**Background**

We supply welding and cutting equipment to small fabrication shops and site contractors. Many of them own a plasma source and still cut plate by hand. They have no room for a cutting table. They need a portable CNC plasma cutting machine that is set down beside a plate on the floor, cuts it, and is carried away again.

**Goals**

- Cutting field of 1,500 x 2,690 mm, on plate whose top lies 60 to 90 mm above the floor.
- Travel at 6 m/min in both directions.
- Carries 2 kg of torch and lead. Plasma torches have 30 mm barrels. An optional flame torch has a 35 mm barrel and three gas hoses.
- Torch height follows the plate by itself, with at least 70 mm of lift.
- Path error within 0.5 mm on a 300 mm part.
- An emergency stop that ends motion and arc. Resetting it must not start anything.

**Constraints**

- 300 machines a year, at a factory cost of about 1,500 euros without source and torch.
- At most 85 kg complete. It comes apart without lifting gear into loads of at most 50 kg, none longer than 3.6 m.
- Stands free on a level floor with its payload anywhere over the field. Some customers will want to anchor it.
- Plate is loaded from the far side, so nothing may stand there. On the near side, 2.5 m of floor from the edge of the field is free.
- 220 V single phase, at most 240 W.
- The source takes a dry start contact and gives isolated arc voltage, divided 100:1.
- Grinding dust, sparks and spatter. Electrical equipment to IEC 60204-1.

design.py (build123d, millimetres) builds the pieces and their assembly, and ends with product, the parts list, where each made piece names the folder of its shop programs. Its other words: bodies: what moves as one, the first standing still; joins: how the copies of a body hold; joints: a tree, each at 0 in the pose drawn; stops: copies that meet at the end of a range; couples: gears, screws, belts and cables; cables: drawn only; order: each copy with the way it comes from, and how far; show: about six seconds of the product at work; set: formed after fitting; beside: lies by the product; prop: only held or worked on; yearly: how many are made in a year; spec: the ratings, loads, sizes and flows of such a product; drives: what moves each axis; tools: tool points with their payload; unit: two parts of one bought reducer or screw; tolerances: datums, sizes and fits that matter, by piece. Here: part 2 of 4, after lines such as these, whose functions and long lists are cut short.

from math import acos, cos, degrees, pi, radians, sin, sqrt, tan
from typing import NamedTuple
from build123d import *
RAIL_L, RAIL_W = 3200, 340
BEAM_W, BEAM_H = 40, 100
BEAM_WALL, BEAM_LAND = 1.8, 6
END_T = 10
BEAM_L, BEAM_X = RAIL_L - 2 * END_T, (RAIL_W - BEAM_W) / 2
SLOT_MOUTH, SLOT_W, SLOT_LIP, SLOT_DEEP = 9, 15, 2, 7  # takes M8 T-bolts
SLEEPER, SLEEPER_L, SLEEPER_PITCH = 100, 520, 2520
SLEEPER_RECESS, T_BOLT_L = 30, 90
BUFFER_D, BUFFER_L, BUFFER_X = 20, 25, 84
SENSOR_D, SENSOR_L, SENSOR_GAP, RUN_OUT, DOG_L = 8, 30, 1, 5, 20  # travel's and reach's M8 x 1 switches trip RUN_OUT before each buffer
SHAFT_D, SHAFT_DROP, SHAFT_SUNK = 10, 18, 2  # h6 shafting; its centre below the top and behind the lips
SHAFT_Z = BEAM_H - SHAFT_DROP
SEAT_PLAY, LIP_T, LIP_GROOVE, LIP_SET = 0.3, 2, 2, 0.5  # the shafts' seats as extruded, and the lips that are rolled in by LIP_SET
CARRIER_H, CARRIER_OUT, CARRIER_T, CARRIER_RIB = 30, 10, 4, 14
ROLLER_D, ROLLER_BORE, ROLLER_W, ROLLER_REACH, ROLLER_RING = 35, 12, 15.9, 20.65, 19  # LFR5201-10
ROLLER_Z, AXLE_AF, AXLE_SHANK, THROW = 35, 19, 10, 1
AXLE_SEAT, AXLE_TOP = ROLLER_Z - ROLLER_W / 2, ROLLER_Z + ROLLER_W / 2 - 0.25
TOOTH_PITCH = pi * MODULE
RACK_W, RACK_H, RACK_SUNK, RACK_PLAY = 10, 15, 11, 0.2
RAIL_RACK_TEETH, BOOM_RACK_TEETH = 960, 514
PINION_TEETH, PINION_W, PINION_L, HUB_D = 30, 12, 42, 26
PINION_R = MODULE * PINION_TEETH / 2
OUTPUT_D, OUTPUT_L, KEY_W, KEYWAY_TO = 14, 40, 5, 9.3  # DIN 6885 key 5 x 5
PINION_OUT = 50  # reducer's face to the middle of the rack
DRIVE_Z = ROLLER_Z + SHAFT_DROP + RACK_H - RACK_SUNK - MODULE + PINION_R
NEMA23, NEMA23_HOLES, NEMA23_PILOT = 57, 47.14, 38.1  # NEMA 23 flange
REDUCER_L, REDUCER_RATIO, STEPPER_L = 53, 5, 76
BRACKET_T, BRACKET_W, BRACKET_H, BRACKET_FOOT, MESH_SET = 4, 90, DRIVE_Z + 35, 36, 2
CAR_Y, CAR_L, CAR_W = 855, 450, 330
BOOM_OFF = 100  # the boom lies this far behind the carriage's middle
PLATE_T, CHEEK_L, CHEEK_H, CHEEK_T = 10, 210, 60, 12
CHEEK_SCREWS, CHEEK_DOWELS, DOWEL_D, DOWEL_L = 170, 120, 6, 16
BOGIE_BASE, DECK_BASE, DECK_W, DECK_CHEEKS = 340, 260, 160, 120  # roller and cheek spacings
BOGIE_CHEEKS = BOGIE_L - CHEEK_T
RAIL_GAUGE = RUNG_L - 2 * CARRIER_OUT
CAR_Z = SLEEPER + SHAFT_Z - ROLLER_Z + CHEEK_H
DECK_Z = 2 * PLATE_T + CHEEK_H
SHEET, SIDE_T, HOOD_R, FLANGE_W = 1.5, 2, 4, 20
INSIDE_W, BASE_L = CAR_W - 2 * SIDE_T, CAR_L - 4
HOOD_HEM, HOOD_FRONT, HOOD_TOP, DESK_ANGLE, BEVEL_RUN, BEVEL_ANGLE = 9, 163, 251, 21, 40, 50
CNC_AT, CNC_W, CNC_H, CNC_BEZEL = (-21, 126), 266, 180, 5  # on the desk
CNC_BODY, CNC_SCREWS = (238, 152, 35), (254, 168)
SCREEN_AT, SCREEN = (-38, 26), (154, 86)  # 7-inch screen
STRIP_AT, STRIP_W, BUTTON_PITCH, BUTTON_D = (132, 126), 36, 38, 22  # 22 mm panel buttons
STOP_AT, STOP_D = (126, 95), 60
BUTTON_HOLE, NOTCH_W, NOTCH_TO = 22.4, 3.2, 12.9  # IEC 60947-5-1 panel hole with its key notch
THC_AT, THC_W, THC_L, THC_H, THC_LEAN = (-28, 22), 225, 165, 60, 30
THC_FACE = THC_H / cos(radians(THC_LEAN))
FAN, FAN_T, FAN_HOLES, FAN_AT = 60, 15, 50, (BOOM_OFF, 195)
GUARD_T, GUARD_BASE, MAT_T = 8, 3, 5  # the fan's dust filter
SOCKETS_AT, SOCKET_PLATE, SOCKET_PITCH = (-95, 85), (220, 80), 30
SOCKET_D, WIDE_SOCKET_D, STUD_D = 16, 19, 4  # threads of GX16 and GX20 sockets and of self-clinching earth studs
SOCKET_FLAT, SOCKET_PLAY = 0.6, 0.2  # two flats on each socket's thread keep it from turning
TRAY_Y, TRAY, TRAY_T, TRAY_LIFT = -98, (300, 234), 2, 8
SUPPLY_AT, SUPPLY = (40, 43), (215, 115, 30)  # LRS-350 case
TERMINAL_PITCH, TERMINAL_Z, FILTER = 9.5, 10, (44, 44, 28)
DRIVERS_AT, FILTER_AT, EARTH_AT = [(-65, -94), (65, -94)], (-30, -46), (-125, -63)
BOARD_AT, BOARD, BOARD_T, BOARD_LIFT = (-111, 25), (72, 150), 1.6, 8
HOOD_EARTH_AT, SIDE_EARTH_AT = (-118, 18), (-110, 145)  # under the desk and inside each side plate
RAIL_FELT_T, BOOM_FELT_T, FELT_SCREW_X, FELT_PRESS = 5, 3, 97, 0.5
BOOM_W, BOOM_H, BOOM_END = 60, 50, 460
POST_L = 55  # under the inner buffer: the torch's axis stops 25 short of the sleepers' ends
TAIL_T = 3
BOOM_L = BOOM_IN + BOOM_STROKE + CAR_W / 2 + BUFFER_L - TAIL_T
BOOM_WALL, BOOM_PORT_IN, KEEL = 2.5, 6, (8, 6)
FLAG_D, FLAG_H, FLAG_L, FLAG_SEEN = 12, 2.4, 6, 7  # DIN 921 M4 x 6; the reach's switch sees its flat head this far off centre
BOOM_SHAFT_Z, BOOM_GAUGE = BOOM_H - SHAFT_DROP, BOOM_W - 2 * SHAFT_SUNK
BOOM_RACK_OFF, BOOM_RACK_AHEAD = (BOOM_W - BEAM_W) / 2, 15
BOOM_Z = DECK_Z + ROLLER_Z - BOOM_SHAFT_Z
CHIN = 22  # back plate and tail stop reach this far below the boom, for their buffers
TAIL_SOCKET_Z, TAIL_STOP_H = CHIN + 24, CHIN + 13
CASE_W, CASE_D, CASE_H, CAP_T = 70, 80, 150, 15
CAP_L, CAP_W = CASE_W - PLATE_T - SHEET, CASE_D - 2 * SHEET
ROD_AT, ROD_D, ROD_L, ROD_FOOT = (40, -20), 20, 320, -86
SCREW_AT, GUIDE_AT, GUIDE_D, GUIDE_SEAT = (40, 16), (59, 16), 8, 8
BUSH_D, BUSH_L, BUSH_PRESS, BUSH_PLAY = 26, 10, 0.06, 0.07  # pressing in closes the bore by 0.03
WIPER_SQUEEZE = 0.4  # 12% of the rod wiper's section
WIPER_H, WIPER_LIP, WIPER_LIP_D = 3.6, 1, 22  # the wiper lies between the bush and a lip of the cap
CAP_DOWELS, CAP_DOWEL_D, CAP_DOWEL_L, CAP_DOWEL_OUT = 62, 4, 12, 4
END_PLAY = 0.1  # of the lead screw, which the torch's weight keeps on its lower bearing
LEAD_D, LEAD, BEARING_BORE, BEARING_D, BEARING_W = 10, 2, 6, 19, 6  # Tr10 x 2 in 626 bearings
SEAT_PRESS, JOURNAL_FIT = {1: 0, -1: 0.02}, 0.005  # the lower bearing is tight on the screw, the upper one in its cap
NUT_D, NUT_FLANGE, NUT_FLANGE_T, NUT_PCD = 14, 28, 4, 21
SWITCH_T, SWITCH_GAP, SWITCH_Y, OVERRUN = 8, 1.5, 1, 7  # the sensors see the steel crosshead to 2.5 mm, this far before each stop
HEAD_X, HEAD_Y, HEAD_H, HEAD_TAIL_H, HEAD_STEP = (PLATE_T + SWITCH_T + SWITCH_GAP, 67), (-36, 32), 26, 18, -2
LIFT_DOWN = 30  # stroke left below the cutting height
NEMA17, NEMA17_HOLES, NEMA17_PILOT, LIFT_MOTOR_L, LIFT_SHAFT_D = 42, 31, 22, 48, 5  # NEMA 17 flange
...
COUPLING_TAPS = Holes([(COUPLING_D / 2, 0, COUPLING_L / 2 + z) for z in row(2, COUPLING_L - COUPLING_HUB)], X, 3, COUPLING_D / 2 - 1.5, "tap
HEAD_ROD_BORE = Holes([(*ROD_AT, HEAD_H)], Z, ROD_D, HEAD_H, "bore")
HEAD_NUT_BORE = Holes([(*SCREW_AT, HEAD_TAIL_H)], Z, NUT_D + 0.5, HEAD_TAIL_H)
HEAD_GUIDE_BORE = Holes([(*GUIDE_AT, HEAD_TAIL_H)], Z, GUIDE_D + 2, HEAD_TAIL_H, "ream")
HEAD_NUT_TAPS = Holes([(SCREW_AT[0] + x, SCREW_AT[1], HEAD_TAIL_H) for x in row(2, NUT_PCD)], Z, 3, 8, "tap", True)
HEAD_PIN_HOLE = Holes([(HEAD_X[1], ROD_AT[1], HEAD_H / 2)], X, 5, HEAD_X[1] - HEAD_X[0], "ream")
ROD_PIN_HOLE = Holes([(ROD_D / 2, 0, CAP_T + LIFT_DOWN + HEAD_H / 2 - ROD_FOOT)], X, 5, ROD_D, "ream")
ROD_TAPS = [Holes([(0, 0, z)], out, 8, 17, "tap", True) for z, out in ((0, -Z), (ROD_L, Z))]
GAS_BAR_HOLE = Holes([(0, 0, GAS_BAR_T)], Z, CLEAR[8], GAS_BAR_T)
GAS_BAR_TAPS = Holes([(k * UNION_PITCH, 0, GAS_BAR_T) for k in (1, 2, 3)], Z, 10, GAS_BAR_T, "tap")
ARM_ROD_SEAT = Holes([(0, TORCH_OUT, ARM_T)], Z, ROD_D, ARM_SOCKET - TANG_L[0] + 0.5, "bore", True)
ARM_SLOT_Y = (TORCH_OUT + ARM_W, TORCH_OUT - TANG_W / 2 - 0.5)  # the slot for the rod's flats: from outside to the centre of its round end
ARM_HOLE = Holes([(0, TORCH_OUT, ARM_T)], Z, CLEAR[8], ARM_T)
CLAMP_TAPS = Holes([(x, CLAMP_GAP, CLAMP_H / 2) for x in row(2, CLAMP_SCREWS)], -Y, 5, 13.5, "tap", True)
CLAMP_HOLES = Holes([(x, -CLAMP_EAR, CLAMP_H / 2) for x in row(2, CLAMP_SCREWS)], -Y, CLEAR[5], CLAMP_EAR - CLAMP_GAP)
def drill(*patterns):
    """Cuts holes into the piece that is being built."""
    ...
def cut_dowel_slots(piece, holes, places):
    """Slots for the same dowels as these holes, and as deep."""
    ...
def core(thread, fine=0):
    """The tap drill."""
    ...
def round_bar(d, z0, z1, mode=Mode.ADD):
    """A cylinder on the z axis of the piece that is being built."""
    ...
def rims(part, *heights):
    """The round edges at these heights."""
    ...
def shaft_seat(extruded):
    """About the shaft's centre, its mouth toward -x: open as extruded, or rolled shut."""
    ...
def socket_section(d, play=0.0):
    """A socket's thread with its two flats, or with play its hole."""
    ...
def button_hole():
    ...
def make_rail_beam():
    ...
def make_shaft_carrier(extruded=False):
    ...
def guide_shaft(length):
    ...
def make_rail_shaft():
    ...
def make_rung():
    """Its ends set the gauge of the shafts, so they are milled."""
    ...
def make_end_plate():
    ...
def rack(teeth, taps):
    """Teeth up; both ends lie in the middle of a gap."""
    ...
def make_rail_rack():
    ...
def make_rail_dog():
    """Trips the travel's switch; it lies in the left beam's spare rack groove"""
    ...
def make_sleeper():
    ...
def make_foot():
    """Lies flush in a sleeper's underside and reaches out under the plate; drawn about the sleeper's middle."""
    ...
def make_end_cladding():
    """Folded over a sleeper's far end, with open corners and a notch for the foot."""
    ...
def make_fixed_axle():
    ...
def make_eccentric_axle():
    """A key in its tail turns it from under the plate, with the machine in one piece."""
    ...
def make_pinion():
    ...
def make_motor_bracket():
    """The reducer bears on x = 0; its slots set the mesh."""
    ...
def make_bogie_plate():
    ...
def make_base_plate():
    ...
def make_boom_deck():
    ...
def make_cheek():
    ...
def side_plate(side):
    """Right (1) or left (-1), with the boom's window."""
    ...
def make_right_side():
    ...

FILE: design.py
def make_left_side():
    with BuildPart() as plate:
        add(side_plate(-1))
        with BuildSketch(Plane.YZ.offset(-CAR_W / 2)):
            with Locations(SOCKETS_AT):
                RectangleRounded(SOCKET_PLATE[0] - 32, SOCKET_PLATE[1] - 16, 3)
            for y in row(7, 7):  # fan grille
                with Locations((FAN_AT[0] + y, FAN_AT[1])):
                    SlotOverall(round(2 * sqrt((FAN / 2 - 3) ** 2 - y ** 2)), 4, rotation=90)
        extrude(amount=SIDE_T, mode=CUT)
        drill(SIDE_SOCKET_HOLES, SIDE_FAN_HOLES)
    return plate.part


def make_socket_plate():
    holes = [Pos(at) * socket_section(d, SOCKET_PLAY) for at, d in zip(SOCKET_AT, SOCKET_THREADS)]
    with BuildPart() as plate:
        with BuildSketch():
            RectangleRounded(*SOCKET_PLATE, 3)
            add(holes, mode=CUT)
            with Locations(SOCKET_EARTH_AT):
                Circle(STUD_D / 2, mode=CUT)
            with Locations(*SOCKET_SCREWS):
                Circle(CLEAR[4] / 2, mode=CUT)
        extrude(amount=SIDE_T)
    return plate.part


def make_button_strip():
    keyed = button_hole()
    with BuildPart() as strip:
        with BuildSketch():
            RectangleRounded(STRIP_W, CNC_H, 3)
            with GridLocations(0, BUTTON_PITCH, 1, 4):
                add(keyed, mode=CUT)
        extrude(amount=SHEET)
    return strip.part


def make_electrical_plate():
    with BuildPart() as tray:
        with BuildSketch():
            RectangleRounded(*TRAY, 4)
            with Locations(SUPPLY_AT), Locations(*SUPPLY_TAPS.at):
                Circle(CLEAR[4] / 2, mode=CUT)
            with Locations(BOARD_AT), Locations(*[p[:2] for p in BOARD_HOLES.at]):
                Circle(STANDOFF_D / 2, mode=CUT)
            with Locations(EARTH_AT):
                Circle(STUD_D / 2, mode=CUT)
        extrude(amount=TRAY_T)
        drill(TRAY_HOLES, TRAY_NUT_HOLES)
    return tray.part


def make_relay_board():
    with BuildPart() as board:
        Box(*BOARD, BOARD_T, align=UP)
        drill(BOARD_HOLES)
    return board.part


def make_rail_wiper():
    """About its screw; the notch presses on the shaft"""
    reach = RAIL_GAUGE / 2 - FELT_SCREW_X
    with BuildPart() as felt:
        with BuildSketch():
            with Locations((reach - SHAFT_SUNK - 0.5, 0)):
                RectangleRounded(reach + 6, 18, 1, align=(Align.MAX, Align.CENTER))
            Circle(2.5, mode=CUT)
            with Locations((reach, 0)):
                Circle(SHAFT_D / 2 - FELT_PRESS, mode=CUT)
        extrude(amount=RAIL_FELT_T)
    return felt.part


def make_boom_wiper():
    """An arch over the boom, about the middle of its underside"""
    with BuildPart() as felt:
        with BuildSketch():
            RectangleRounded(BOOM_W + 42, BOOM_H + 16, 3, align=(Align.CENTER, Align.MIN))
            Rectangle(BOOM_W + 1, 2 * BOOM_H + 1, mode=CUT)
            with Locations((0, BOOM_SHAFT_Z)), GridLocations(BOOM_GAUGE, 0, 2, 1):
                Circle(SHAFT_D / 2 - FELT_PRESS, mode=CUT)
            with Locations((BOOM_RACK_OFF, BOOM_H)):
                Rectangle(RACK_W + 2, 2 * (RACK_H - RACK_SUNK) + 1, mode=CUT)
            with Locations(*BOOM_FELT_SCREWS):
                Circle(CLEAR[4] / 2, mode=CUT)
        extrude(amount=BOOM_FELT_T)
    return felt.part


# ================================================================ boom
def boom_section(extruded=False):
    """60 x 50 tube with a screw port in each corner, the rack's groove, and in each side a shaft seat between two lips."""
    groove, seat = RACK_PLAY / 2 - BOOM_RACK_OFF, Rot(0, 0, 180) * shaft_seat(extruded)
    over_lips, relief = SHAFT_D + 2 * (LIP_T + LIP_GROOVE), LIP_GROOVE - LIP_SET * extruded
    with BuildSketch() as section:
        with Locations((0, BOOM_H / 2)):
            Rectangle(BOOM_W, BOOM_H)
            Rectangle(BOOM_W - 2 * BOOM_WALL, BOOM_H - 2 * BOOM_WALL, mode=CUT)
            with GridLocations(BOOM_W, BOOM_H, 2, 2):
                RectangleRounded(2 * BOOM_PORT_IN + 10, 2 * BOOM_PORT_IN + 10, 4)
        with Locations((0, BOOM_SHAFT_Z)), GridLocations(BOOM_GAUGE, 0, 2, 1):
            Circle(SHAFT_D / 2 + BOOM_WALL)
            Rectangle(SHAFT_D + 2 * BOOM_WALL, SHAFT_DROP, align=(Align.CENTER, Align.MIN))
        with Locations((0, BOOM_SHAFT_Z)), GridLocations(BOOM_W, 0, 2, 1):
            RectangleRounded(2 * (LIP_GROOVE + BOOM_WALL), over_lips + 2 * BOOM_WALL, 3)
        RectangleRounded(*KEEL, 1, align=(Align.CENTER, Align.MIN))
        with Locations((groove + (RACK_W + RACK_PLAY) / 2 + BOOM_WALL, BOOM_H)):  # solid where the rack's screws pass
            RectangleRounded(BOOM_W, 2 * (RACK_SUNK + BOOM_WALL), 2, align=(Align.MAX, Align.CENTER))
        RectangleRounded(BOOM_W, BOOM_H, 1, align=(Align.CENTER, Align.MIN), mode=Mode.INTERSECT)
        with Locations((groove, BOOM_H)):
            Rectangle(RACK_W + RACK_PLAY, 2 * RACK_SUNK, mode=CUT)
        with Locations((0, BOOM_SHAFT_Z)):
            with PolarLocations(BOOM_GAUGE / 2, 2):
                add(seat, mode=CUT)
            with GridLocations(BOOM_W, over_lips - relief, 2, 2):  # the closing rolls run in these grooves
                RectangleRounded(2 * LIP_GROOVE, relief, 0.5, mode=CUT)
        with Locations(*BOOM_PORTS):
            Circle(core(6) / 2, mode=CUT)
    return section.sketch


def make_boom(extruded=False):
    with BuildPart() as boom:
        extrude(Plane.XZ * boom_section(extruded), BOOM_L / 2, both=True)
        drill(BOOM_RACK_HOLES, BOOM_FLAG_TAPS, *BOOM_END_TAPS)
    return boom.part


def make_boom_shaft():
    return guide_shaft(BOOM_L)


def make_boom_rack():
    return rack(BOOM_RACK_TEETH, BOOM_RACK_TAPS)


def make_tail_plate():
    """Carries the lifter's socket. It is no larger than the boom, and passes through the carriage with it."""
    hole = socket_section(SOCKET_D, SOCKET_PLAY)
    with BuildPart() as plate:
        with BuildSketch(Plane.YZ):
            with Locations((0, CHIN + BOOM_H / 2)):
                RectangleRounded(BOOM_W, BOOM_H, 2)
            with Locations((0, TAIL_SOCKET_Z)):
                add(hole, mode=CUT)
        extrude(amount=TAIL_T)
        drill(TAIL_HOLES)
    return plate.part


def tail_stop_outline():
    with BuildSketch() as outline:
        RectangleRounded(BOOM_GAUGE + SHAFT_D, TAIL_STOP_H, 3, align=(Align.CENTER, Align.MIN))
    return outline.sketch


def make_tail_stop():
    """Comes off with two screws, to let the boom out for carrying"""
    with BuildPart() as stop:
        extrude(Plane.YZ * tail_stop_outline(), PLATE_T)
        drill(TAIL_STOP_HOLES, BUFFER_TAP)
    return stop.part


# ================================================================ lifter
def back_outline():
    with BuildSketch() as outline:
        RectangleRounded(CASE_D, CASE_H, 1, align=(Align.CENTER, Align.MIN))
    return outline.sketch


def make_back_plate():
    with BuildPart() as plate:
        extrude(Plane.YZ * back_outline(), PLATE_T)
        drill(BACK_BOOM_HOLES, BACK_CAP_HOLES, BACK_DOWEL_HOLES, BACK_WIRE_HOLE, BACK_SWITCH_TAPS, BACK_JUNCTION_TAPS, BUFFER_TAP)
    return plate.part


def cap_outline(wire_way=False):
    with BuildSketch() as outline:
        with Locations((PLATE_T + CAP_L / 2, 0)):
            RectangleRounded(CAP_L, CAP_W, 2)
        if wire_way:
            with Locations((PLATE_T, WIRE_Y)):
                SlotOverall(2 * WIRE_WAY + 1, WIRE_WAY + 3, mode=CUT)
    return outline.sketch


def make_bottom_cap():
    with BuildPart() as cap:
        extrude(cap_outline(), CAP_T)
        drill(CAP_BUSH_SEAT[1], CAP_ROD_HOLE[1], CAP_BEARING_SEAT[1], CAP_RELIEF[1], CAP_GUIDE_SEAT[1], CAP_BACK_TAPS[1], CAP_DOWEL_SEAT[1], *CAP_COVER_TAPS[1])
        cut_dowel_slots(cap, CAP_DOWEL_SEAT[1], CAP_DOWEL_SLOT[1])
    return cap.part


def make_top_cap():
    with BuildPart() as cap:
        extrude(cap_outline(wire_way=True), -CAP_T)
        drill(CAP_BUSH_SEAT[-1], CAP_ROD_HOLE[-1], CAP_BEARING_SEAT[-1], CAP_RELIEF[-1], CAP_GUIDE_SEAT[-1], CAP_MOTOR_HOLES, CAP_BACK_TAPS[-1], CAP_DOWEL_SEAT[-1], *CAP_COVER_TAPS[-1])
        cut_dowel_slots(cap, CAP_DOWEL_SEAT[-1], CAP_DOWEL_SLOT[-1])
    return cap.part


def make_rod_bush():
    with BuildPart() as bush:
        Cylinder((BUSH_D + BUSH_PRESS) / 2, BUSH_L, align=UP)
        round_bar(ROD_D + BUSH_PLAY, 0, BUSH_L, CUT)
        chamfer(rims(bush, BUSH_L), 0.5)
    return bush.part


def crosshead_outline():
    with BuildSketch() as outline:
        with Locations((HEAD_X[0], HEAD_Y[0])):
            RectangleRounded(HEAD_X[1] - HEAD_X[0], HEAD_Y[1] - HEAD_Y[0], 4, align=Align.MIN)
    return outline.sketch


def make_crosshead():
    with BuildPart() as head:
        extrude(crosshead_outline(), HEAD_H)
        with Locations((0, HEAD_STEP, HEAD_TAIL_H)):
            Box(CASE_W, CASE_D, HEAD_H, align=Align.MIN, mode=CUT)
        drill(HEAD_ROD_BORE, HEAD_NUT_BORE, HEAD_GUIDE_BORE, HEAD_NUT_TAPS, HEAD_PIN_HOLE)
    return head.part


def make_lift_rod():
    with BuildPart() as rod:
        Cylinder(ROD_D / 2, ROD_L, align=UP)
        chamfer(rims(rod, 0, ROD_L), 1)
        for z, length in zip((0, ROD_L), TANG_L):
            with Locations((0, 0, z)), GridLocations(TANG_W - TANG_PLAY + ROD_D, 0, 2, 1):
                Box(ROD_D, ROD_D, 2 * length, mode=CUT)
        drill(ROD_PIN_HOLE, *ROD_TAPS)
    return rod.part


GUIDE_L = CASE_H - 2 * (CAP_T - GUIDE_SEAT) - 0.5


def make_guide_rod():
    with BuildPart() as rod:
        Cylinder(GUIDE_D / 2, GUIDE_L, align=UP)
        chamfer(rims(rod, 0, GUIDE_L), 0.5)
    return rod.part


def stool_outline():
    with BuildSketch() as outline:
        RectangleRounded(STOOL_W, STOOL_W, 4)
    return outline.sketch


def make_motor_stool():
    with BuildPart() as stool:
        extrude(stool_outline(), STOOL_H)
        drill(STOOL_BORE, STOOL_HOLES, STOOL_WINDOW, STOOL_TAPS)
    return stool.part


def make_lifter_cover():
    with BuildPart() as cover:
        with BuildSketch() as channel:
            with Locations((PLATE_T, 0)):
                Rectangle(CAP_L + SHEET, CASE_D, align=(Align.MIN, Align.CENTER))
                Rectangle(CAP_L, CAP_W, align=(Align.MIN, Align.CENTER), mode=CUT)
            fillet(channel.vertices().group_by(Axis.X)[-2], SHEET)
            fillet(channel.vertices().group_by(Axis.X)[-1], 2 * SHEET)
        extrude(amount=CASE_H)
        with Locations((0, 0, 0), (0, 0, CASE_H - CAP_T)), Locations(*[seat for taps in CAP_COVER_TAPS[1] for seat in taps.seats()]):
            Cylinder(CLEAR[4] / 2, SHEET, align=UP, mode=CUT)
    return cover.part


def make_motor_cowl():
    with BuildPart() as tube:
        with BuildSketch():
            RectangleRounded(CASE_W, COWL_D, 2 * SHEET)
            RectangleRounded(CASE_W - 2 * SHEET, COWL_D - 2 * SHEET, SHEET, mode=CUT)
        extrude(amount=COWL_H)
        drill(COWL_HOLES)
    return tube.part


def make_cowl_lid():
    with BuildPart() as lid:
        with BuildSketch():
            RectangleRounded(CASE_W, COWL_D, 2 * SHEET)
        extrude(amount=SHEET)
    return lid.part


def gas_bar_outline():
    with BuildSketch() as outline:
        with Locations((GAS_BAR_X[0], 0)):
            RectangleRounded(GAS_BAR_X[1] - GAS_BAR_X[0], GAS_BAR_W, 3, align=(Align.MIN, Align.CENTER))
    return outline.sketch


def make_gas_bar():
    """Carries the hose unions of the flame torch that can take the plasma torch's place."""
    with BuildPart() as bar:
        extrude(gas_bar_outline(), GAS_BAR_T)
        Box(TANG_W, GAS_BAR_W, GAS_BAR_SLOT, align=UP, mode=CUT)
        drill(GAS_BAR_HOLE, GAS_BAR_TAPS)
    return bar.part


def holder_outline():
    """About the torch's axis: half a clamp, and an arm back to the rod."""
    with BuildSketch() as outline:
        with Locations((0, CLAMP_GAP)):
            Rectangle(CLAMP_W, CLAMP_BACK - CLAMP_GAP, align=(Align.CENTER, Align.MIN))
            Rectangle(ARM_W, TORCH_OUT - CLAMP_GAP, align=(Align.CENTER, Align.MIN))
        fillet(outline.vertices().group_by(Axis.Y)[1], 7)
        with Locations((0, TORCH_OUT)):
            Circle(ARM_W / 2)
        Circle(CLAMP_BORE / 2, mode=CUT)
    return outline.sketch


def make_torch_holder():
    with BuildPart() as holder:
        extrude(holder_outline(), CLAMP_H)
        with Locations((0, CLAMP_BACK + 7, ARM_T)):
            Box(CLAMP_W, TORCH_OUT, CLAMP_H, align=(Align.CENTER, Align.MIN, Align.MIN), mode=CUT)
        with BuildSketch(Plane.XY.offset(ARM_T)):
            SlotCenterPoint(*[(0, y) for y in ARM_SLOT_Y], TANG_W)
        extrude(amount=-ARM_SOCKET, mode=CUT)
        drill(ARM_HOLE, ARM_ROD_SEAT, CLAMP_TAPS)
    return holder.part


def clamp_cap_outline():
    with BuildSketch() as outline:
        with Locations((0, -CLAMP_GAP)):
            Rectangle(CLAMP_W, CLAMP_EAR - CLAMP_GAP, align=(Align.CENTER, Align.MAX))
        with Locations((0, -CLAMP_EAR)):
            Trapezoid(CLAMP_BORE - 2, CLAMP_BACK - CLAMP_EAR, 50, rotation=180, align=(Align.CENTER, Align.MIN))
        fillet(outline.vertices().group_by(Axis.Y)[1].sort_by(Axis.X)[1:3], 6.5)
        Circle(CLAMP_BORE / 2, mode=CUT)
    return outline.sketch


def make_clamp_cap():
    with BuildPart() as cap:
        extrude(clamp_cap_outline(), CLAMP_H)
        drill(CLAMP_HOLES)
    return cap.part


def make_torch_sleeve():
    """Insulates the torch; slit, so that the clamp closes it."""
    with BuildPart() as sleeve:
        Cylinder(CLAMP_BORE / 2, CLAMP_H, align=UP)
        round_bar(COLLAR_D, CLAMP_H, CLAMP_H + COLLAR_T)
        round_bar(TORCH_D, 0, CLAMP_H + COLLAR_T, CUT)
        chamfer(rims(sleeve, 0), 0.5)
        Box(COLLAR_D, SLEEVE_SLIT, CLAMP_H + COLLAR_T, align=(Align.MIN, Align.CENTER, Align.MIN), mode=CUT)
    return sleeve.part


# ================================================================ standard parts
def key_socket(across, top, depth):
    with BuildSketch(Plane.XY.offset(top)) as hexagon:
        RegularPolygon(across / 2, 6, major_radius=False)
    extrude(hexagon.sketch, -depth, mode=CUT)


def hexagon_bar(across, z0, z1):
    with BuildSketch(Plane.XY.offset(z0)) as hexagon:
        RegularPolygon(across / 2, 6, major_radius=False)
    extrude(hexagon.sketch, z1 - z0)


def make_cap_screw(d, length):
    """ISO 4762."""
    head, key = {3: (5.5, 2.5), 4: (7, 3), 5: (8.5, 4), 6: (10, 5), 8: (13, 6)}[d]
    with BuildPart() as screw:
        round_bar(head, 0, d)
        round_bar(d, -length, 0)
        chamfer(rims(screw, d, -length), d / 10)
        key_socket(key, d, 0.55 * d)
    return screw.part


def make_button_screw(d, length):
    """ISO 7380."""
    head, key = {3: (5.7, 2), 4: (7.6, 2.5), 5: (9.5, 3), 6: (10.5, 4), 8: (14, 5)}[d]
    with BuildPart() as screw:
        with BuildSketch(Plane.XZ):
            with BuildLine():
                rim = Polyline((head / 5, 0.55 * d), (0, 0.55 * d), (0, -length), (0.4 * d, -length), (d / 2, d / 10 - length), (d / 2, 0), (head / 2, 0), (head / 2, d / 12))
                RadiusArc(rim @ 0, rim @ 1, 0.6 * head)
            make_face()
        revolve()
        key_socket(key, 0.55 * d, 0.35 * d)
    return screw.part


def make_flag_screw():
    """DIN 921 M4: its large flat head covers the face of an M8 switch."""
    with BuildPart() as screw:
        round_bar(FLAG_D, 0, FLAG_H)
        round_bar(BOOM_FLAG_TAPS.d, -FLAG_L, 0)
        chamfer(rims(screw, FLAG_H, -FLAG_L), 0.4)
        with Locations((0, 0, FLAG_H)):
            Box(0.6, FLAG_D, FLAG_H / 2, align=DOWN, mode=CUT)
    return screw.part


def make_sunk_screw(d, length):
    """ISO 10642."""
    head = SINK[d] - 0.2
    with BuildPart() as screw:
        Cone(d / 2, head / 2, (head - d) / 2, align=DOWN)
        round_bar(d, -length, 0)
        key_socket({4: 2.5, 6: 4}[d], 0, 0.44 * d)
    return screw.part


def make_set_screw(d, length):
    """ISO 4026."""
    with BuildPart() as screw:
        round_bar(d, -length, 0)
        chamfer(rims(screw, -length), 0.12 * d)
        key_socket(d / 2, 0, 0.4 * length)
    return screw.part


def make_nut(d, across, height):
    with BuildPart() as nut:
        hexagon_bar(across, 0, height)
        round_bar(d, 0, height, CUT)
    return nut.part


def make_lock_nut(d, across, flats, height):
    """ISO 10511."""
    with BuildPart() as nut:
        hexagon_bar(across, 0, flats)
        round_bar(across - d / 10, 0, height)
        chamfer(rims(nut, height), d / 8)
        round_bar(d, 0, height, CUT)
    return nut.part


def make_hexagon_bolt():
    """ISO 4017 M5 x 12: a spanner reaches it from above while the mesh is set."""
    with BuildPart() as bolt:
        hexagon_bar(8, 0, 3.5)
        round_bar(5, -12, 0)
        chamfer(rims(bolt, -12), 0.6)
    return bolt.part


def make_ring(bore, outside, height):
    """Washers, spacers, seals, sleeves and bearing rings."""
    with BuildPart() as ring:
        round_bar(outside, 0, height)
        round_bar(bore, 0, height, CUT)
    return ring.part


def make_pin(d, length):
    with BuildPart() as pin:
        round_bar(d, 0, length)
        chamfer(rims(pin, 0, length), d / 10)
    return pin.part


def make_earth_stud():
    with BuildPart() as stud:
        round_bar(4, 0, 12)
        chamfer(rims(stud, 12), 0.45)
    return stud.part


def make_toothed_washer():
    with BuildPart() as washer:
        add(make_ring(4.3, 8, WASHER_T[4]))
        with PolarLocations(4, 8):
            Box(1.8, 1.2, WASHER_T[4], align=UP, mode=CUT)
    return washer.part


def make_clinch_nut(d, shank, body, height):
    with BuildPart() as nut:
        round_bar(body, 0, height)
        round_bar(shank, -0.9, 0)
        round_bar(d, -0.9, height, CUT)
    return nut.part


def make_t_bolt():
    with BuildPart() as bolt:
        Box(SLOT_W - 1.5, 18, 4.5, align=UP)
        round_bar(8, -T_BOLT_L, 0)
        chamfer(rims(bolt, -T_BOLT_L), 0.8)
    return bolt.part


def make_buffer():
    with BuildPart() as buffer:
        round_bar(BUFFER_D, 0, BUFFER_L)
        fillet(rims(buffer, BUFFER_L), 2)
        round_bar(6, -10, 0)
    return buffer.part


def make_buffer_post():
    with BuildPart() as post:
        hexagon_bar(10, 0, POST_L)
        round_bar(6, -10, 0)
        round_bar(6, POST_L - 12, POST_L, CUT)
    return post.part


def make_grommet():
    with BuildPart() as grommet:
        round_bar(BACK_WIRE_HOLE.d + 0.4, 0, PLATE_T)
        round_bar(BACK_WIRE_HOLE.d + 3, PLATE_T, PLATE_T + 1)
        round_bar(BACK_WIRE_HOLE.d - 3, 0, PLATE_T + 1, CUT)
    return grommet.part


def make_gas_union():
    with BuildPart() as union:
        round_bar(8, -26, 0)
        round_bar(10, -10, 0)
        hexagon_bar(14, 0, 6)
        round_bar(12, 6, 15)
        chamfer(rims(union, 15, -26), 1)
        round_bar(5, -26, 15, CUT)
    return union.part


# ================================================================ bought units
def make_roller():
    """The grooved outer ring of an LFR5201-10."""
    with BuildPart() as ring:
        with BuildSketch(Plane.XZ):
            with Locations((ROLLER_RING / 2 + 0.02, 0)):
                Rectangle((ROLLER_D - ROLLER_RING) / 2 - 0.02, ROLLER_W, align=Align.MIN)
            with Locations((ROLLER_REACH + 0.1, ROLLER_W / 2)):
                Circle(SHAFT_D / 2 + 0.1, mode=CUT)
        revolve()
    return ring.part


def make_reducer():
    """The output face lies at z = 0."""
    with BuildPart() as housing:
        with BuildSketch(Plane.XY, Plane.XY.offset(12 - REDUCER_L)):
            RectangleRounded(NEMA23, NEMA23, 4)
        extrude(amount=-12)
        round_bar(NEMA23 - 1, -REDUCER_L, 0)
        round_bar(NEMA23_PILOT, 0, 2)
        round_bar(46, 6 - REDUCER_L, -20, CUT)
        round_bar(OUTPUT_D + 0.04, -REDUCER_L, 2, CUT)
        drill(REDUCER_TAPS)
    return housing.part


def make_reducer_output():
    """The planet carrier with its keyed shaft."""
    with BuildPart() as carrier:
        round_bar(44, -44, -20.05)
        round_bar(11.1, -44, -28, CUT)
        round_bar(OUTPUT_D - 0.02, -21, OUTPUT_L)
        chamfer(rims(carrier, OUTPUT_L), 0.5)
        with Locations((KEYWAY_TO - 0.3 - KEY_W / 2, 0, OUTPUT_L - 2)):
            Box(KEY_W, KEY_W - 0.02, 22, align=DOWN)
    return carrier.part


def stepper_case(size, length, bore, shaft):
    """Stands on its flange."""
    with BuildPart() as case:
        Box(size, size, length, align=UP)
        chamfer(case.edges().filter_by(Axis.Z), 4)
        round_bar(bore, 10, length - 10, CUT)
        round_bar(shaft + 0.04, 0, length - 2, CUT)
    return case.part


def make_stepper():
    return stepper_case(NEMA23, STEPPER_L, 38, 8)


def make_stepper_rotor():
    """With the reducer's sun wheel on its shaft."""
    with BuildPart() as rotor:
        round_bar(37.5, 10.05, STEPPER_L - 10.05)
        round_bar(8, -10, STEPPER_L - 3)
        round_bar(11, -23, -10)
    return rotor.part


def make_lift_motor():
    with BuildPart() as case:
        add(stepper_case(NEMA17, LIFT_MOTOR_L, 26, LIFT_SHAFT_D))
        round_bar(NEMA17_PILOT - 0.04, -2, 0)
        round_bar(LIFT_SHAFT_D + 2, -2, 0, CUT)
        drill(LIFT_MOTOR_TAPS)
    return case.part


def make_lift_rotor():
    with BuildPart() as rotor:
        round_bar(25.5, 10.05, LIFT_MOTOR_L - 10.05)
        round_bar(LIFT_SHAFT_D, -20, LIFT_MOTOR_L - 3)
        with Locations((LIFT_SHAFT_D / 2, 0, -20)):
            Box(1, LIFT_SHAFT_D, 15, align=UP, mode=CUT)
    return rotor.part


def make_coupling():
    """Oldham coupling, which takes up the offset between motor and screw; its hubs and disc are one solid"""
    with BuildPart() as hubs:
        Cylinder(COUPLING_D / 2, COUPLING_L, align=UP)
        chamfer(rims(hubs, 0, COUPLING_L), 0.5)
        round_bar(LIFT_SHAFT_D, COUPLING_L - COUPLING_HUB, COUPLING_L, CUT)
        round_bar(BEARING_BORE, 0, COUPLING_HUB, CUT)
        drill(COUPLING_TAPS)
    return hubs.part

def make_lead_screw():
    """Its lower shoulder lies at z = 0."""
    threaded, top = CASE_H - 2 * CAP_T - END_PLAY, CASE_H - CAP_T + COUPLING_Z + COUPLING_HUB
    with BuildPart() as screw:
        round_bar(BEARING_BORE + JOURNAL_FIT, -BEARING_W, 0)
        round_bar(BEARING_BORE - JOURNAL_FIT, 0, top)
        chamfer(rims(screw, -BEARING_W, top), 0.5)
        round_bar(LEAD_D, 0, threaded)
        with Locations((BEARING_BORE / 2, 0, top)):
            Box(1, BEARING_BORE, 9, align=DOWN, mode=CUT)
    return screw.part


def make_lead_nut():
    with BuildPart() as nut:
        round_bar(NUT_FLANGE, 0, NUT_FLANGE_T)
        round_bar(NUT_D, 1 - HEAD_TAIL_H, 0)
        round_bar(LEAD_D + 0.1, -HEAD_TAIL_H, NUT_FLANGE_T, CUT)
        with GridLocations(NUT_PCD, 0, 2, 1):
            round_bar(CLEAR[3], 0, NUT_FLANGE_T, CUT)
    return nut.part


def make_limit_switch():
    """Flat inductive switch, about its screw; it senses at its long end, over which the crosshead's full height passes."""
    with BuildPart() as switch:
        with Locations((0, -4)):
            Box(8, 23, SWITCH_T, align=UP)
        round_bar(CLEAR[3], 0, SWITCH_T, CUT)
        round_bar(6.2, 4, SWITCH_T, CUT)
    return switch.part


def make_axis_sensor():
    """Threaded inductive switch; its face lies at z = 0."""
    with BuildPart() as barrel:
        round_bar(SENSOR_D, 0, SENSOR_L)
        chamfer(rims(barrel, 0), 0.5)
    return barrel.part


def make_lifter_terminals():
    with BuildPart() as block:
        Box(*JUNCTION, align=UP)
        with Locations((0, 0, JUNCTION[2])), GridLocations(5, 7, 5, 2):
            Cylinder(1.6, 2, align=DOWN, mode=CUT)
        drill(JUNCTION_HOLES)
    return block.part


def make_torch():
    """Its tip lies at z = 0."""
    with BuildPart() as body:
        round_bar(TORCH_D - 3, 22, 60)
        round_bar(TORCH_D, 60, TORCH_L)
        chamfer(rims(body, 22, TORCH_L), 1.5)
        round_bar(8, 22, TORCH_L, CUT)
    return body.part


def make_torch_cap():
    with BuildPart() as cap:
        Cone(4, 11.5, 9, align=UP)
        round_bar(23, 9, 22)
        round_bar(8, 5, 22, CUT)
        round_bar(1.5, 0, 5, CUT)
    return cap.part


def make_cnc_unit():
    with BuildPart() as unit:
        with BuildSketch():
            RectangleRounded(CNC_W, CNC_H, 4)
        extrude(amount=CNC_BEZEL)
        chamfer(unit.edges().group_by(Axis.Z)[-1], 1)
        Box(*CNC_BODY, align=DOWN)
        with Locations((0, 0, CNC_BEZEL)):
            Box(CNC_W - 22, CNC_H - 22, 2, align=DOWN, mode=CUT)
            Box(CNC_BODY[0] - 3, CNC_BODY[1] - 3, CNC_BODY[2] + CNC_BEZEL - 2, align=DOWN, mode=CUT)
        drill(CNC_HOLES)
    return unit.part


def control_board(width, length):
    """The board inside a bought controller, with its processor and capacitors"""
    with BuildPart() as board:
        Box(width, length, BOARD_T, align=DOWN)
        Box(24, 24, 2, align=UP)
        with Locations((0, length / 4)), GridLocations(20, 0, 8, 1):
            Box(8, 10, 4, align=UP)
        with Locations((width / 3, -length / 4)), GridLocations(14, 0, 3, 1):
            Cylinder(5, 14, align=UP)
    return board.part


def make_cnc_board():
    return control_board(CNC_BODY[0] - 3, CNC_BODY[1] - 3)


def make_cnc_fascia():
    with BuildPart() as fascia:
        Box(CNC_W - 22, CNC_H - 22, 1.5, align=UP)
        with Locations(SCREEN_AT):
            Box(*SCREEN, 1.5, align=UP, mode=CUT)
    return fascia.part


def make_cnc_screen():
    with BuildPart() as screen:
        Box(*SCREEN, 1, align=UP)
    return screen.part


def make_keypad(columns, rows, pitch):
    """A block of membrane keys."""
    with BuildPart() as pad:
        Box(columns * pitch[0], rows * pitch[1], 0.4, align=UP)
        with BuildSketch():
            with GridLocations(*pitch, columns, rows):
                RectangleRounded(pitch[0] - 4, pitch[1] - 4, 2)
        extrude(amount=1.8)
    return pad.part


def make_height_controller():
    """Its origin is the middle of its front lower edge."""
    run = THC_H * tan(radians(THC_LEAN))
    with BuildPart() as case:
        with BuildSketch(Plane.YZ):
            Polygon((0, 0), (THC_L, 0), (THC_L, THC_H), (run, THC_H), align=None)
        extrude(amount=THC_W / 2, both=True)
        fillet(case.edges().filter_by(Axis.Y).group_by(Axis.Z)[-1], 3)
        with Locations((0, 0, 10)):
            Box(THC_W - 10, THC_L - 2, THC_H - 15, align=(Align.CENTER, Align.MIN, Align.MIN), mode=CUT)
        drill(THC_TAPS)
    return case.part


def make_height_board():
    return control_board(THC_W - 10, 110)


def make_height_face():
    with BuildPart() as panel:
        with BuildSketch():
            RectangleRounded(THC_W - 4, THC_FACE - 5, 2)
        extrude(amount=1.5)
        with Locations((-72, -14)), GridLocations(14, 11, 3, 2):  # lamps
            Cylinder(2, 3, align=UP)
        with Locations((0, 14), (46, -14), (84, -14)):  # test keys
            Box(15, 12, 2.5, align=UP)
    return panel.part


def make_height_display():
    with BuildPart() as window:
        Box(38, 17, 1, align=UP)
    return window.part


def make_height_knob():
    with BuildPart() as knob:
        Cone(8.5, 7.5, 14, align=UP)
        fillet(rims(knob, 14), 1)
        with Locations((0, 5, 14)):
            Box(1, 6, 1, mode=CUT)
    return knob.part


def make_height_terminals():
    with BuildPart() as block:
        Box(130, 14, 12, align=(Align.CENTER, Align.MIN, Align.CENTER))
        with Locations((0, 8, 6)), GridLocations(5.08, 0, 25, 1):
            Cylinder(1.6, 4, mode=CUT)
    return block.part


def button_shank(panel):
    """What lies behind the panel's face: thread, contacts, and a key that reaches into the steel hood's notch."""
    round_bar(BUTTON_D, -16, 0)
    Box(NOTCH_W - 0.2, NOTCH_TO - 0.2, panel - 0.1, align=(Align.CENTER, Align.MIN, Align.MAX))
    Box(15, 15, 40, align=DOWN)


def make_push_button():
    """The panel's face lies at z = 0."""
    with BuildPart() as button:
        round_bar(29, 0, 7)
        chamfer(rims(button, 7), 2)
        round_bar(21, 7, 12)
        fillet(rims(button, 12), 1.5)
        button_shank(2 * SHEET)
    return button.part


def make_mains_switch():
    with BuildPart() as switch:
        add(make_push_button())
        Box(6, 20, 22, align=UP)
    return switch.part


def make_stop_button():
    with BuildPart() as button:
        round_bar(STOP_D, 13, 27)
        fillet(rims(button, 27), 9)
        round_bar(32, 0, 13)
        button_shank(SHEET)
    return button.part


def make_connector(d):
    """GX socket with its keyed plug screwed on; the panel's face lies at z = 0."""
    with BuildPart() as pair:
        extrude(socket_section(d), -9)
        round_bar(d, 0, 32)
        round_bar(d + 3, 0, 2)
        round_bar(d + 2.5, 4, 13)
        round_bar(d - 4, -13, 42)
        chamfer(rims(pair, 42), 1)
    return pair.part


def make_fuse_holder():
    with BuildPart() as holder:
        extrude(socket_section(SOCKET_D), -9)
        round_bar(SOCKET_D, 0, 12)
        round_bar(19, 0, 3)
        round_bar(11, -30, 0)
        chamfer(rims(holder, 12), 1)
    return holder.part


def make_power_supply():
    with BuildPart() as supply:
        Box(*SUPPLY, align=UP)
        with Locations((-SUPPLY[0] / 2, 0, 8)):  # step for the terminals
            Box(40, SUPPLY[1], SUPPLY[2], align=UP, mode=CUT)
        with Locations((50, 10, SUPPLY[2])), PolarLocations(19, 12):  # fan grille
            Box(18, 4, 2, align=DOWN, mode=CUT)
        drill(SUPPLY_TAPS)
    return supply.part


def make_terminal_strip(poles):
    """Screw terminals under their cover, which has a hole for each wire; both are one solid"""
    with BuildPart() as strip:
        Box(14, poles * TERMINAL_PITCH + 1.5, TERMINAL_Z + 6, align=UP)
        with Locations((0, 0, TERMINAL_Z)), GridLocations(0, TERMINAL_PITCH, 1, poles):
            Cylinder(2.5, 6, align=UP, mode=CUT)
    return strip.part


def make_stepper_driver():
    """DM542 on its narrow side, plugs up."""
    with BuildPart() as driver:
        Box(118, 34, DRIVER_HOLES.depth, align=UP)
        Box(104, 34, 66, align=UP)
        with Locations((0, -17, 8)), GridLocations(10, 0, 9, 1):  # heat sink
            Box(6, 14, 58, align=UP, mode=CUT)
        with Locations((0, 8, 66)), GridLocations(56, 0, 2, 1):
            Box(32, 12, 10, align=UP)
        drill(DRIVER_HOLES)
    return driver.part


def make_mains_filter():
    with BuildPart() as can:
        Box(66, 14, FILTER_HOLES.depth, align=UP)
        Box(*FILTER, align=UP)
        drill(FILTER_HOLES)
    return can.part


def make_fan():
    with BuildPart() as fan:
        with BuildSketch():
            RectangleRounded(FAN, FAN, 4)
            Circle(FAN / 2 - 2, mode=CUT)
            Circle(12)
            with GridLocations(FAN_HOLES, FAN_HOLES, 2, 2):
                Circle(CLEAR[4] / 2, mode=CUT)
        extrude(amount=FAN_T)
        with PolarLocations(20, 4):
            Box(19, 3, 2, align=UP)
        with Locations((0, 0, 9)), PolarLocations(18, 7):
            Box(16, 12, 1, rotation=(40, 0, 0))
    return fan.part


def make_fan_filter():
    """Its base and its clip-on grille are one solid"""
    with BuildPart() as guard:
        with BuildSketch():
            RectangleRounded(FAN + 4, FAN + 4, 4)
            with GridLocations(FAN_HOLES, FAN_HOLES, 2, 2):
                Circle(CLEAR[4] / 2, mode=CUT)
            for y in row(7, 7):
                with Locations((0, y)):
                    SlotOverall(round(2 * sqrt((FAN / 2 - 3) ** 2 - y ** 2)), 5, mode=CUT)
        extrude(amount=GUARD_T)
        round_bar(FAN - 2, 0, MAT_T, CUT)
        with GridLocations(FAN_HOLES, FAN_HOLES, 2, 2):
            round_bar(8.5, GUARD_BASE, GUARD_T, CUT)
    return guard.part


def make_filter_mat():
    with BuildPart() as mat:
        round_bar(FAN - 2, 0, MAT_T)
    return mat.part


def make_work_plate():
    with BuildPart() as plate:
        Box(*WORK, align=UP)
    return plate.part


def make_plate_support():
    with BuildPart() as tube:
        Box(*TRESTLE, align=UP)
        with Locations((0, 0, 3)):
            Box(TRESTLE[0] - 6, TRESTLE[1], TRESTLE[2] - 6, align=UP, mode=CUT)
    return tube.part


# ================================================================ places
FLIP, HALF_TURN = Rot(180, 0, 0), Rot(0, 0, 180)
BOTH_WAYS = [Location(), HALF_TURN]
RAIL = Pos(0, RAIL_L / 2, SLEEPER)
BEAMS = [RAIL * turn * Pos(BEAM_X, 0, 0) for turn in BOTH_WAYS]
CARRIERS = [beam * Pos(-BEAM_W / 2 - CARRIER_OUT, 0, SHAFT_Z) for beam in BEAMS]
RAIL_ENDS = [RAIL * turn * Pos(0, -BEAM_L / 2, 0) * Rot(90, 0, 0) for turn in BOTH_WAYS]
SLEEPERS = [Pos(0, RAIL_L / 2 + y, 0) for y in row(2, SLEEPER_PITCH)]
FOOT_HEADS = [place * seat for place in SLEEPERS for seat in (FOOT_HOLES.seats()[0], CLAD_HOLE.seats()[0])]  # the outer screw holds the cladding too

CAR = Pos(0, CAR_Y, CAR_Z)
BOGIE, DECK = CAR * Pos(0, 0, -CHEEK_H), CAR * Pos(0, BOOM_OFF, DECK_Z)
CHEEKS = [BOGIE * turn * Pos(0, -BOGIE_CHEEKS / 2, 0) for turn in BOTH_WAYS] + [CAR * Pos(0, BOOM_OFF + y, PLATE_T) for y in row(2, DECK_CHEEKS)]
# on each plate two fixed axles, then two eccentric ones in the middle of their adjustment
AXLES = [BOGIE * Pos(p) * Rot(0, 0, 90) for p in BOGIE_AXLE_HOLES.at[::-1]] + [DECK * Pos(p) for p in DECK_AXLE_HOLES.at]
FIXED, ECCENTRIC = (0, 1, 4, 5), (2, 3, 6, 7)
ROLLERS = [place * Pos(THROW * (k in ECCENTRIC), 0, AXLE_SEAT) for k, place in enumerate(AXLES)]
BRACKETS = [BOGIE * RAIL_DRIVE_AT, DECK * BOOM_DRIVE_AT]
REDUCERS = [place * Pos(0, 0, DRIVE_Z) * Rot(0, 90, 0) for place in BRACKETS]
STEPPERS = [place * Pos(0, 0, -REDUCER_L) * FLIP for place in REDUCERS]
# from each pinion to the end of its rack, where a gap lies: this turns a tooth into a gap
TO_RACK_END = [RAIL_L / 2 - RAIL_RACK_TEETH * TOOTH_PITCH / 2 - CAR_Y - BOOM_OFF, BOOM_L / 2 - BOOM_END - BOOM_RACK_AHEAD + BOOM_RACK_TEETH * TOOTH_PITCH / 2]
OUTPUTS = [place * Rot(0, 0, degrees(run % TOOTH_PITCH / PINION_R)) for place, run in zip(REDUCERS, TO_RACK_END)]
PINIONS = [place * Pos(0, 0, PINION_OUT + PINION_W / 2 - PINION_L) for place in OUTPUTS]
RAIL_WIPERS = [cheek * Pos(p) * Rot(90, 0, 0) * turn for cheek in CHEEKS[:2] for p, turn in zip(CHEEK_TAPS.at, BOTH_WAYS[::-1])]
SENSOR_NUTS = [CAR * BASE_SENSOR_TAP.seats()[0], DECK * DECK_SENSOR_TAP.seats()[0]]
SENSORS = [SENSOR_NUTS[0] * Pos(0, 0, SLEEPER + BEAM_H + RACK_H - RACK_SUNK + SENSOR_GAP - CAR_Z - PLATE_T), SENSOR_NUTS[1] * Pos(0, 0, -PLATE_T)]

TRAY_PLACE = CAR * Pos(0, TRAY_Y, PLATE_T + TRAY_LIFT)
SUPPLY_PLACE, FILTER_PLACE, EARTH_PLACE, *DRIVER_PLACES = [TRAY_PLACE * Pos(*p, TRAY_T) for p in (SUPPLY_AT, FILTER_AT, EARTH_AT, *DRIVERS_AT)]
SUPPLY_STRIP, FILTER_STRIPS = SUPPLY_PLACE * Pos(8 - SUPPLY[0] / 2, 0, 8), [FILTER_PLACE * Pos(x, 0, FILTER[2]) for x in row(2, 28)]
BOARD_PLACE = TRAY_PLACE * Pos(*BOARD_AT, BOARD_LIFT)
LEFT_WALL = Plane(origin=(0, 0, 0), x_dir=-Y, z_dir=-X).location
SOCKET_PLACE = CAR * Pos(-CAR_W / 2, *SOCKETS_AT) * LEFT_WALL
SOCKETS = [SOCKET_PLACE * Pos(*at, SIDE_T) for at in SOCKET_AT]
FAN_GUARD = CAR * Pos(-CAR_W / 2, *FAN_AT) * LEFT_WALL
CNC = CAR * DESK * Pos(CNC_AT)
FASCIA = CNC * Pos(0, 0, CNC_BEZEL - 2)
BUTTONS = [CAR * DESK * Pos(STRIP_AT) * Pos(0, y, SHEET) for y in row(4, BUTTON_PITCH)]  # mains, reset, start, pause
# each sheet's earth stud: its foot, and the sheet's thickness
EARTHS = {"Electrical plate": (EARTH_PLACE, TRAY_T), "Hood": (CAR * DESK * Pos(*HOOD_EARTH_AT, -SHEET) * FLIP, SHEET),
          "Right side": (CAR * Pos(INSIDE_W / 2, *SIDE_EARTH_AT) * LEFT_WALL, SIDE_T), "Left side": (CAR * Pos(-INSIDE_W / 2, *SIDE_EARTH_AT) * LEFT_WALL * FLIP, SIDE_T),
          "Socket plate": (SOCKET_PLACE * Pos(*SOCKET_EARTH_AT, 0) * FLIP, SIDE_T)}
STOP = CAR * Pos(*STOP_AT, HOOD_TOP)
THC = CAR * Pos(*THC_AT, HOOD_TOP)
THC_PANEL = THC * Rot(90 - THC_LEAN, 0, 0) * Pos(0, THC_FACE / 2, 0)

BOOM = CAR * Pos(BOOM_END - BOOM_L / 2, BOOM_OFF, BOOM_Z) * Rot(0, 0, -90)
LIFTER = CAR * Pos(BOOM_END, BOOM_OFF, BOOM_Z - CHIN)
TAIL = LIFTER * Pos(-BOOM_L, 0, 0) * HALF_TURN
TAIL_STOP, TAIL_SOCKET = TAIL * Pos(TAIL_T, 0, 0), TAIL * Pos(TAIL_T, 0, TAIL_SOCKET_Z) * Plane.YZ.location
POST, TAIL_BUFFER = [place * BUFFER_TAP.seats(-PLATE_T)[0] * FLIP for place in (LIFTER, TAIL_STOP)]
CAPS = {1: LIFTER, -1: LIFTER * Pos(0, 0, CASE_H)}
STOOL = CAPS[-1] * Pos(SCREW_AT)
COUPLING, LIFT_MOTOR = STOOL * Pos(0, 0, COUPLING_Z), STOOL * Pos(0, 0, STOOL_H)
COWL = CAPS[-1] * Pos(CASE_W / 2, SCREW_AT[1] + (STOOL_W - COWL_D) / 2 + SHEET, 0)
BEARINGS = [LIFTER * Pos(*SCREW_AT, z) for z in (CAP_T - BEARING_W, CASE_H - CAP_T)]
SWITCHES = [LIFTER * Pos(p) * Rot(0, 90, 0) for p in BACK_SWITCH_TAPS.at]
JUNCTION_PLACE = LIFTER * Pos(PLATE_T, *JUNCTION_AT) * Rot(0, 90, 0)
HEAD = LIFTER * Pos(0, 0, CAP_T + LIFT_DOWN)
ROD = LIFTER * Pos(*ROD_AT, ROD_FOOT)
GAS_BAR = ROD * Pos(0, 0, ROD_L - GAS_BAR_SLOT)
HOLDER = ROD * Pos(0, -TORCH_OUT, ARM_SOCKET - ARM_T)
TORCH = HOLDER * Pos(0, 0, -TORCH_TIP)

if __name__ == "__main__":
    beam, carrier, rail_shaft, rung, end_plate, sleeper = make_rail_beam(), make_shaft_carrier(), make_rail_shaft(), make_rung(), make_end_plate(), make_sleeper()
    fixed_axle, eccentric_axle, pinion, bracket, cheek = make_fixed_axle(), make_eccentric_axle(), make_pinion(), make_motor_bracket(), make_cheek()
    rail_wiper, boom_wiper, boom_shaft, rod_bush = make_rail_wiper(), make_boom_wiper(), make_boom_shaft(), make_rod_bush()
    roller, reducer, output, stepper, rotor = make_roller(), make_reducer(), make_reducer_output(), make_stepper(), make_stepper_rotor()
    dowel, buffer, t_bolt, hexagon_bolt, union = make_pin(DOWEL_D, DOWEL_L), make_buffer(), make_t_bolt(), make_hexagon_bolt(), make_gas_union()
    driver, connector, push_button, knob, display = make_stepper_driver(), make_connector(SOCKET_D), make_push_button(), make_height_knob(), make_height_display()
    cap = {size: make_cap_screw(*size) for size in [(3, 10), (3, 50), (4, 5), (4, 10), (5, 30), (5, 45), (6, 12), (6, 16), (6, 20), (6, 25), (6, 80), (6, 100)]}
    button = {size: make_button_screw(*size) for size in [(3, 6), (3, 8), (4, 8), (4, 10), (4, 12), (4, 20), (4, 30), (6, 12), (8, 20), (8, 25)]}
    sunk = {size: make_sunk_screw(*size) for size in [(4, 20), (6, 25)]}
    grub = {size: make_set_screw(*size) for size in [(3, 5), (5, 6)]}
    nut = {size[0]: make_nut(*size) for size in [(4, 7, 3.2), (8, 13, 6.8), (SOCKET_D, 19, 3), (WIDE_SOCKET_D, 22, 3), (BUTTON_D, 26, 5)]}
    washer = {d: make_ring(bore, outside, WASHER_T[d]) for d, bore, outside in [(4, 4.3, 9), (5, 5.3, 10), (6, 6.4, 18), (8, 8.2, 18)]}
    lock_nut = {size[0]: make_lock_nut(*size) for size in [(4, 7, 3.2, 5), (8, 13, 6.8, 9.2)]}
    clinch_nut, small_clinch_nut = make_clinch_nut(4, CLINCH_D, 7.9, 2), make_clinch_nut(3, STANDOFF_D, 6.3, 1.5)
    wide_washer, spacer, standoff = make_ring(8.4, 24, 2), make_ring(4.3, 8, TRAY_LIFT), make_ring(3, STANDOFF_D, BOARD_LIFT)
    earth_stud, toothed_washer, filter_terminals = make_earth_stud(), make_toothed_washer(), make_terminal_strip(2)
    roller_ring, rod_wiper = make_ring(ROLLER_BORE, ROLLER_RING, ROLLER_W), make_ring(ROD_D - WIPER_SQUEEZE, BUSH_D + WIPER_SQUEEZE, WIPER_H)
    inner_ring, outer_ring = make_ring(BEARING_BORE, 10.2, BEARING_W), make_ring(10.8, BEARING_D, BEARING_W)
    rail_dog, flag_screw, sensor, sensor_nut, cap_dowel = make_rail_dog(), make_flag_screw(), make_axis_sensor(), make_nut(SENSOR_D, 13, 4), make_pin(CAP_DOWEL_D, CAP_DOWEL_L)
    foot, cladding = make_foot(), make_end_cladding()

    assembly = Compound(children=[
        *[place * beam for place in BEAMS],  # Rail beam
        *[place * carrier for place in CARRIERS],  # Shaft carrier
        *[place * rail_shaft for place in CARRIERS],  # Rail shaft
        *[place * seat * button[4, 10] for place in CARRIERS for seat in CARRIER_HOLES.seats()],  # Carrier screw
        BEAMS[0] * Pos(0, 0, BEAM_H - RACK_SUNK) * make_rail_rack(),  # Rail rack-1
        *[BEAMS[0] * seat * cap[4, 10] for seat in BEAM_RACK_HOLES.seats(BEAM_WALL - RACK_LAND)],  # Rail rack screw
        *[BEAMS[1] * Pos(0, y, BEAM_H - RACK_SUNK) * rail_dog for y in DOG_Y],  # Rail dog
        *[BEAMS[1] * seat * cap[4, 10] for seat in BEAM_DOG_HOLES.seats(BEAM_WALL - RACK_LAND)],  # Dog screw
        *[RAIL * Pos(0, y, 0) * Rot(0, 0, 90) * rung for y in RUNG_Y],  # Rung
        *[place * seat * cap[5, 45] for place in BEAMS for seat in BEAM_RUNG_HOLES.seats()],  # Rung screw
        *[place * end_plate for place in RAIL_ENDS],  # End plate
        *[place * seat * button[8, 25] for place in RAIL_ENDS for seat in END_HOLES.seats()],  # End screw
        *[place * seat * FLIP * buffer for place in RAIL_ENDS for seat in END_BUFFER_TAP.seats(-END_T)],  # Rail buffer
        *[place * sleeper for place in SLEEPERS],  # Sleeper
        *[place * Pos(p) * Pos(0, 0, SLEEPER + SLOT_LIP) * t_bolt for place in SLEEPERS for p in SLEEPER_HOLES.at],  # Sleeper bolt
        *[place * seat * wide_washer for place in SLEEPERS for seat in SLEEPER_HOLES.seats(-SLEEPER_RECESS)],  # Sleeper washer
        *[place * seat * lock_nut[8] for place in SLEEPERS for seat in SLEEPER_HOLES.seats(2 - SLEEPER_RECESS)],  # Sleeper nut
        *[place * foot for place in SLEEPERS],  # Foot
        *[place * cladding for place in SLEEPERS],  # End cladding
        *[place * washer[6] for place in FOOT_HEADS],  # Foot washer
        *[place * Pos(0, 0, WASHER_T[6]) * cap[6, 100] for place in FOOT_HEADS],  # Foot screw

        BOGIE * make_bogie_plate(),  # Bogie plate-1
        CAR * make_base_plate(),  # Base plate-1
        DECK * make_boom_deck(),  # Boom deck-1
        *[place * cheek for place in CHEEKS],  # Cheek
        *[place * seat * dowel for place in CHEEKS for holes in CHEEK_DOWEL_SEATS for seat in holes.seats(-DOWEL_L / 2)],  # Dowel
        *[place * seat * cap[6, 80] for place, holes in ((CAR, BASE_HOLES), (DECK, DECK_HOLES)) for seat in holes.seats()],  # Cheek screw
        *[AXLES[k] * fixed_axle for k in FIXED],  # Fixed axle
        *[AXLES[k] * eccentric_axle for k in ECCENTRIC],  # Eccentric axle
        *[place * Pos(0, 0, -PLATE_T) * FLIP * washer[8] for place in AXLES],  # Axle washer
        *[place * Pos(0, 0, -PLATE_T - WASHER_T[8]) * FLIP * nut[8] for place in AXLES],  # Axle nut
        *[place * roller_ring for place in ROLLERS],  # Roller inner ring
        *[place * roller for place in ROLLERS],  # Roller
        *[place * Pos(0, 0, ROLLER_W) * washer[6] for place in ROLLERS],  # Roller washer
        *[place * Pos(0, 0, ROLLER_W + WASHER_T[6]) * button[6, 12] for place in ROLLERS],  # Roller screw
        *[place * bracket for place in BRACKETS],  # Motor bracket
        *[place * seat * cap[6, 12] for place in BRACKETS for seat in BRACKET_HOLES.seats()],  # Bracket screw
        *[place * reducer for place in REDUCERS],  # Reducer
        *[place * output for place in OUTPUTS],  # Reducer output
        *[place * stepper for place in STEPPERS],  # Stepper
        *[place * rotor for place in STEPPERS],  # Stepper rotor
        *[place * seat * washer[5] for place in REDUCERS for seat in REDUCER_TAPS.seats(BRACKET_T)],  # Reducer washer
        *[place * seat * hexagon_bolt for place in REDUCERS for seat in REDUCER_TAPS.seats(BRACKET_T + WASHER_T[5])],  # Reducer screw
        *[place * pinion for place in PINIONS],  # Pinion
        *[place * seat * grub[5, 6] for place in PINIONS for seat in PINION_TAP.seats(-0.01)],  # Pinion set screw
        *[place * rail_wiper for place in RAIL_WIPERS],  # Rail wiper
        *[place * Pos(0, 0, RAIL_FELT_T) * washer[4] for place in RAIL_WIPERS],  # Wiper washer
        *[place * Pos(0, 0, RAIL_FELT_T + WASHER_T[4]) * button[4, 12] for place in RAIL_WIPERS],  # Rail wiper screw
        *[place * sensor for place in SENSORS],  # Axis sensor
        *[place * sensor_nut for place in SENSOR_NUTS],  # Sensor nut

        CAR * make_right_side(),  # Right side-1
        CAR * make_left_side(),  # Left side-1
        *[CAR * seat * button[4, 12] for taps in BASE_EDGE_TAPS.values() for seat in taps.seats(SIDE_T)],  # Side screw
        *[CAR * Pos(x, BOOM_OFF, BOOM_Z) * Plane.YZ.location * boom_wiper for x in (INSIDE_W / 2 - BOOM_FELT_T, -INSIDE_W / 2)],  # Boom wiper
        *[CAR * seat * FLIP * button[4, 12] for holes in SIDE_FELT_HOLES.values() for seat in holes.seats(-SIDE_T)],  # Boom wiper screw
        *[CAR * seat * washer[4] for holes in SIDE_FELT_HOLES.values() for seat in holes.seats(BOOM_FELT_T)],  # Wiper washer
        *[CAR * seat * lock_nut[4] for holes in SIDE_FELT_HOLES.values() for seat in holes.seats(BOOM_FELT_T + WASHER_T[4])],  # Wiper nut
        CAR * Pos(-INSIDE_W / 2, *FAN_AT) * Rot(0, 90, 0) * make_fan(),  # Fan-1
        FAN_GUARD * make_fan_filter(),  # Fan filter-1
        FAN_GUARD * make_filter_mat(),  # Filter mat-1
        *[CAR * seat * button[4, 30] for seat in SIDE_FAN_HOLES.seats(GUARD_BASE)],  # Fan screw
        *[CAR * seat * FLIP * lock_nut[4] for seat in SIDE_FAN_HOLES.seats(-SIDE_T - FAN_T)],  # Fan nut
        SOCKET_PLACE * make_socket_plate(),  # Socket plate-1
        *[CAR * seat * FLIP * clinch_nut for seat in SIDE_SOCKET_HOLES.seats(-SIDE_T)],  # Side clinch nut
        *[CAR * seat * button[4, 8] for seat in SIDE_SOCKET_HOLES.seats(SIDE_T)],  # Socket plate screw
        SOCKETS[0] * make_connector(WIDE_SOCKET_D),  # Controller connector-1
        SOCKETS[1] * connector,  # Lifter connector-1
        SOCKETS[2] * connector,  # Plasma connector-1
        SOCKETS[3] * connector,  # Mains connector-1
        SOCKETS[4] * make_fuse_holder(),  # Fuse holder-1
        SOCKETS[5] * connector,  # Controller power connector-1
        SOCKETS[6] * connector,  # Divider connector-1
        SOCKETS[0] * Pos(0, 0, -SIDE_T) * FLIP * nut[WIDE_SOCKET_D],  # Wide socket nut-1
        *[place * Pos(0, 0, -SIDE_T) * FLIP * nut[SOCKET_D] for place in SOCKETS[1:]],  # Socket nut

        TRAY_PLACE * make_electrical_plate(),  # Electrical plate-1
        *[TRAY_PLACE * seat * FLIP * small_clinch_nut for seat in TRAY_NUT_HOLES.seats(-TRAY_T)],  # Plate clinch nut
        *[CAR * seat * spacer for seat in BASE_TRAY_TAPS.seats()],  # Spacer
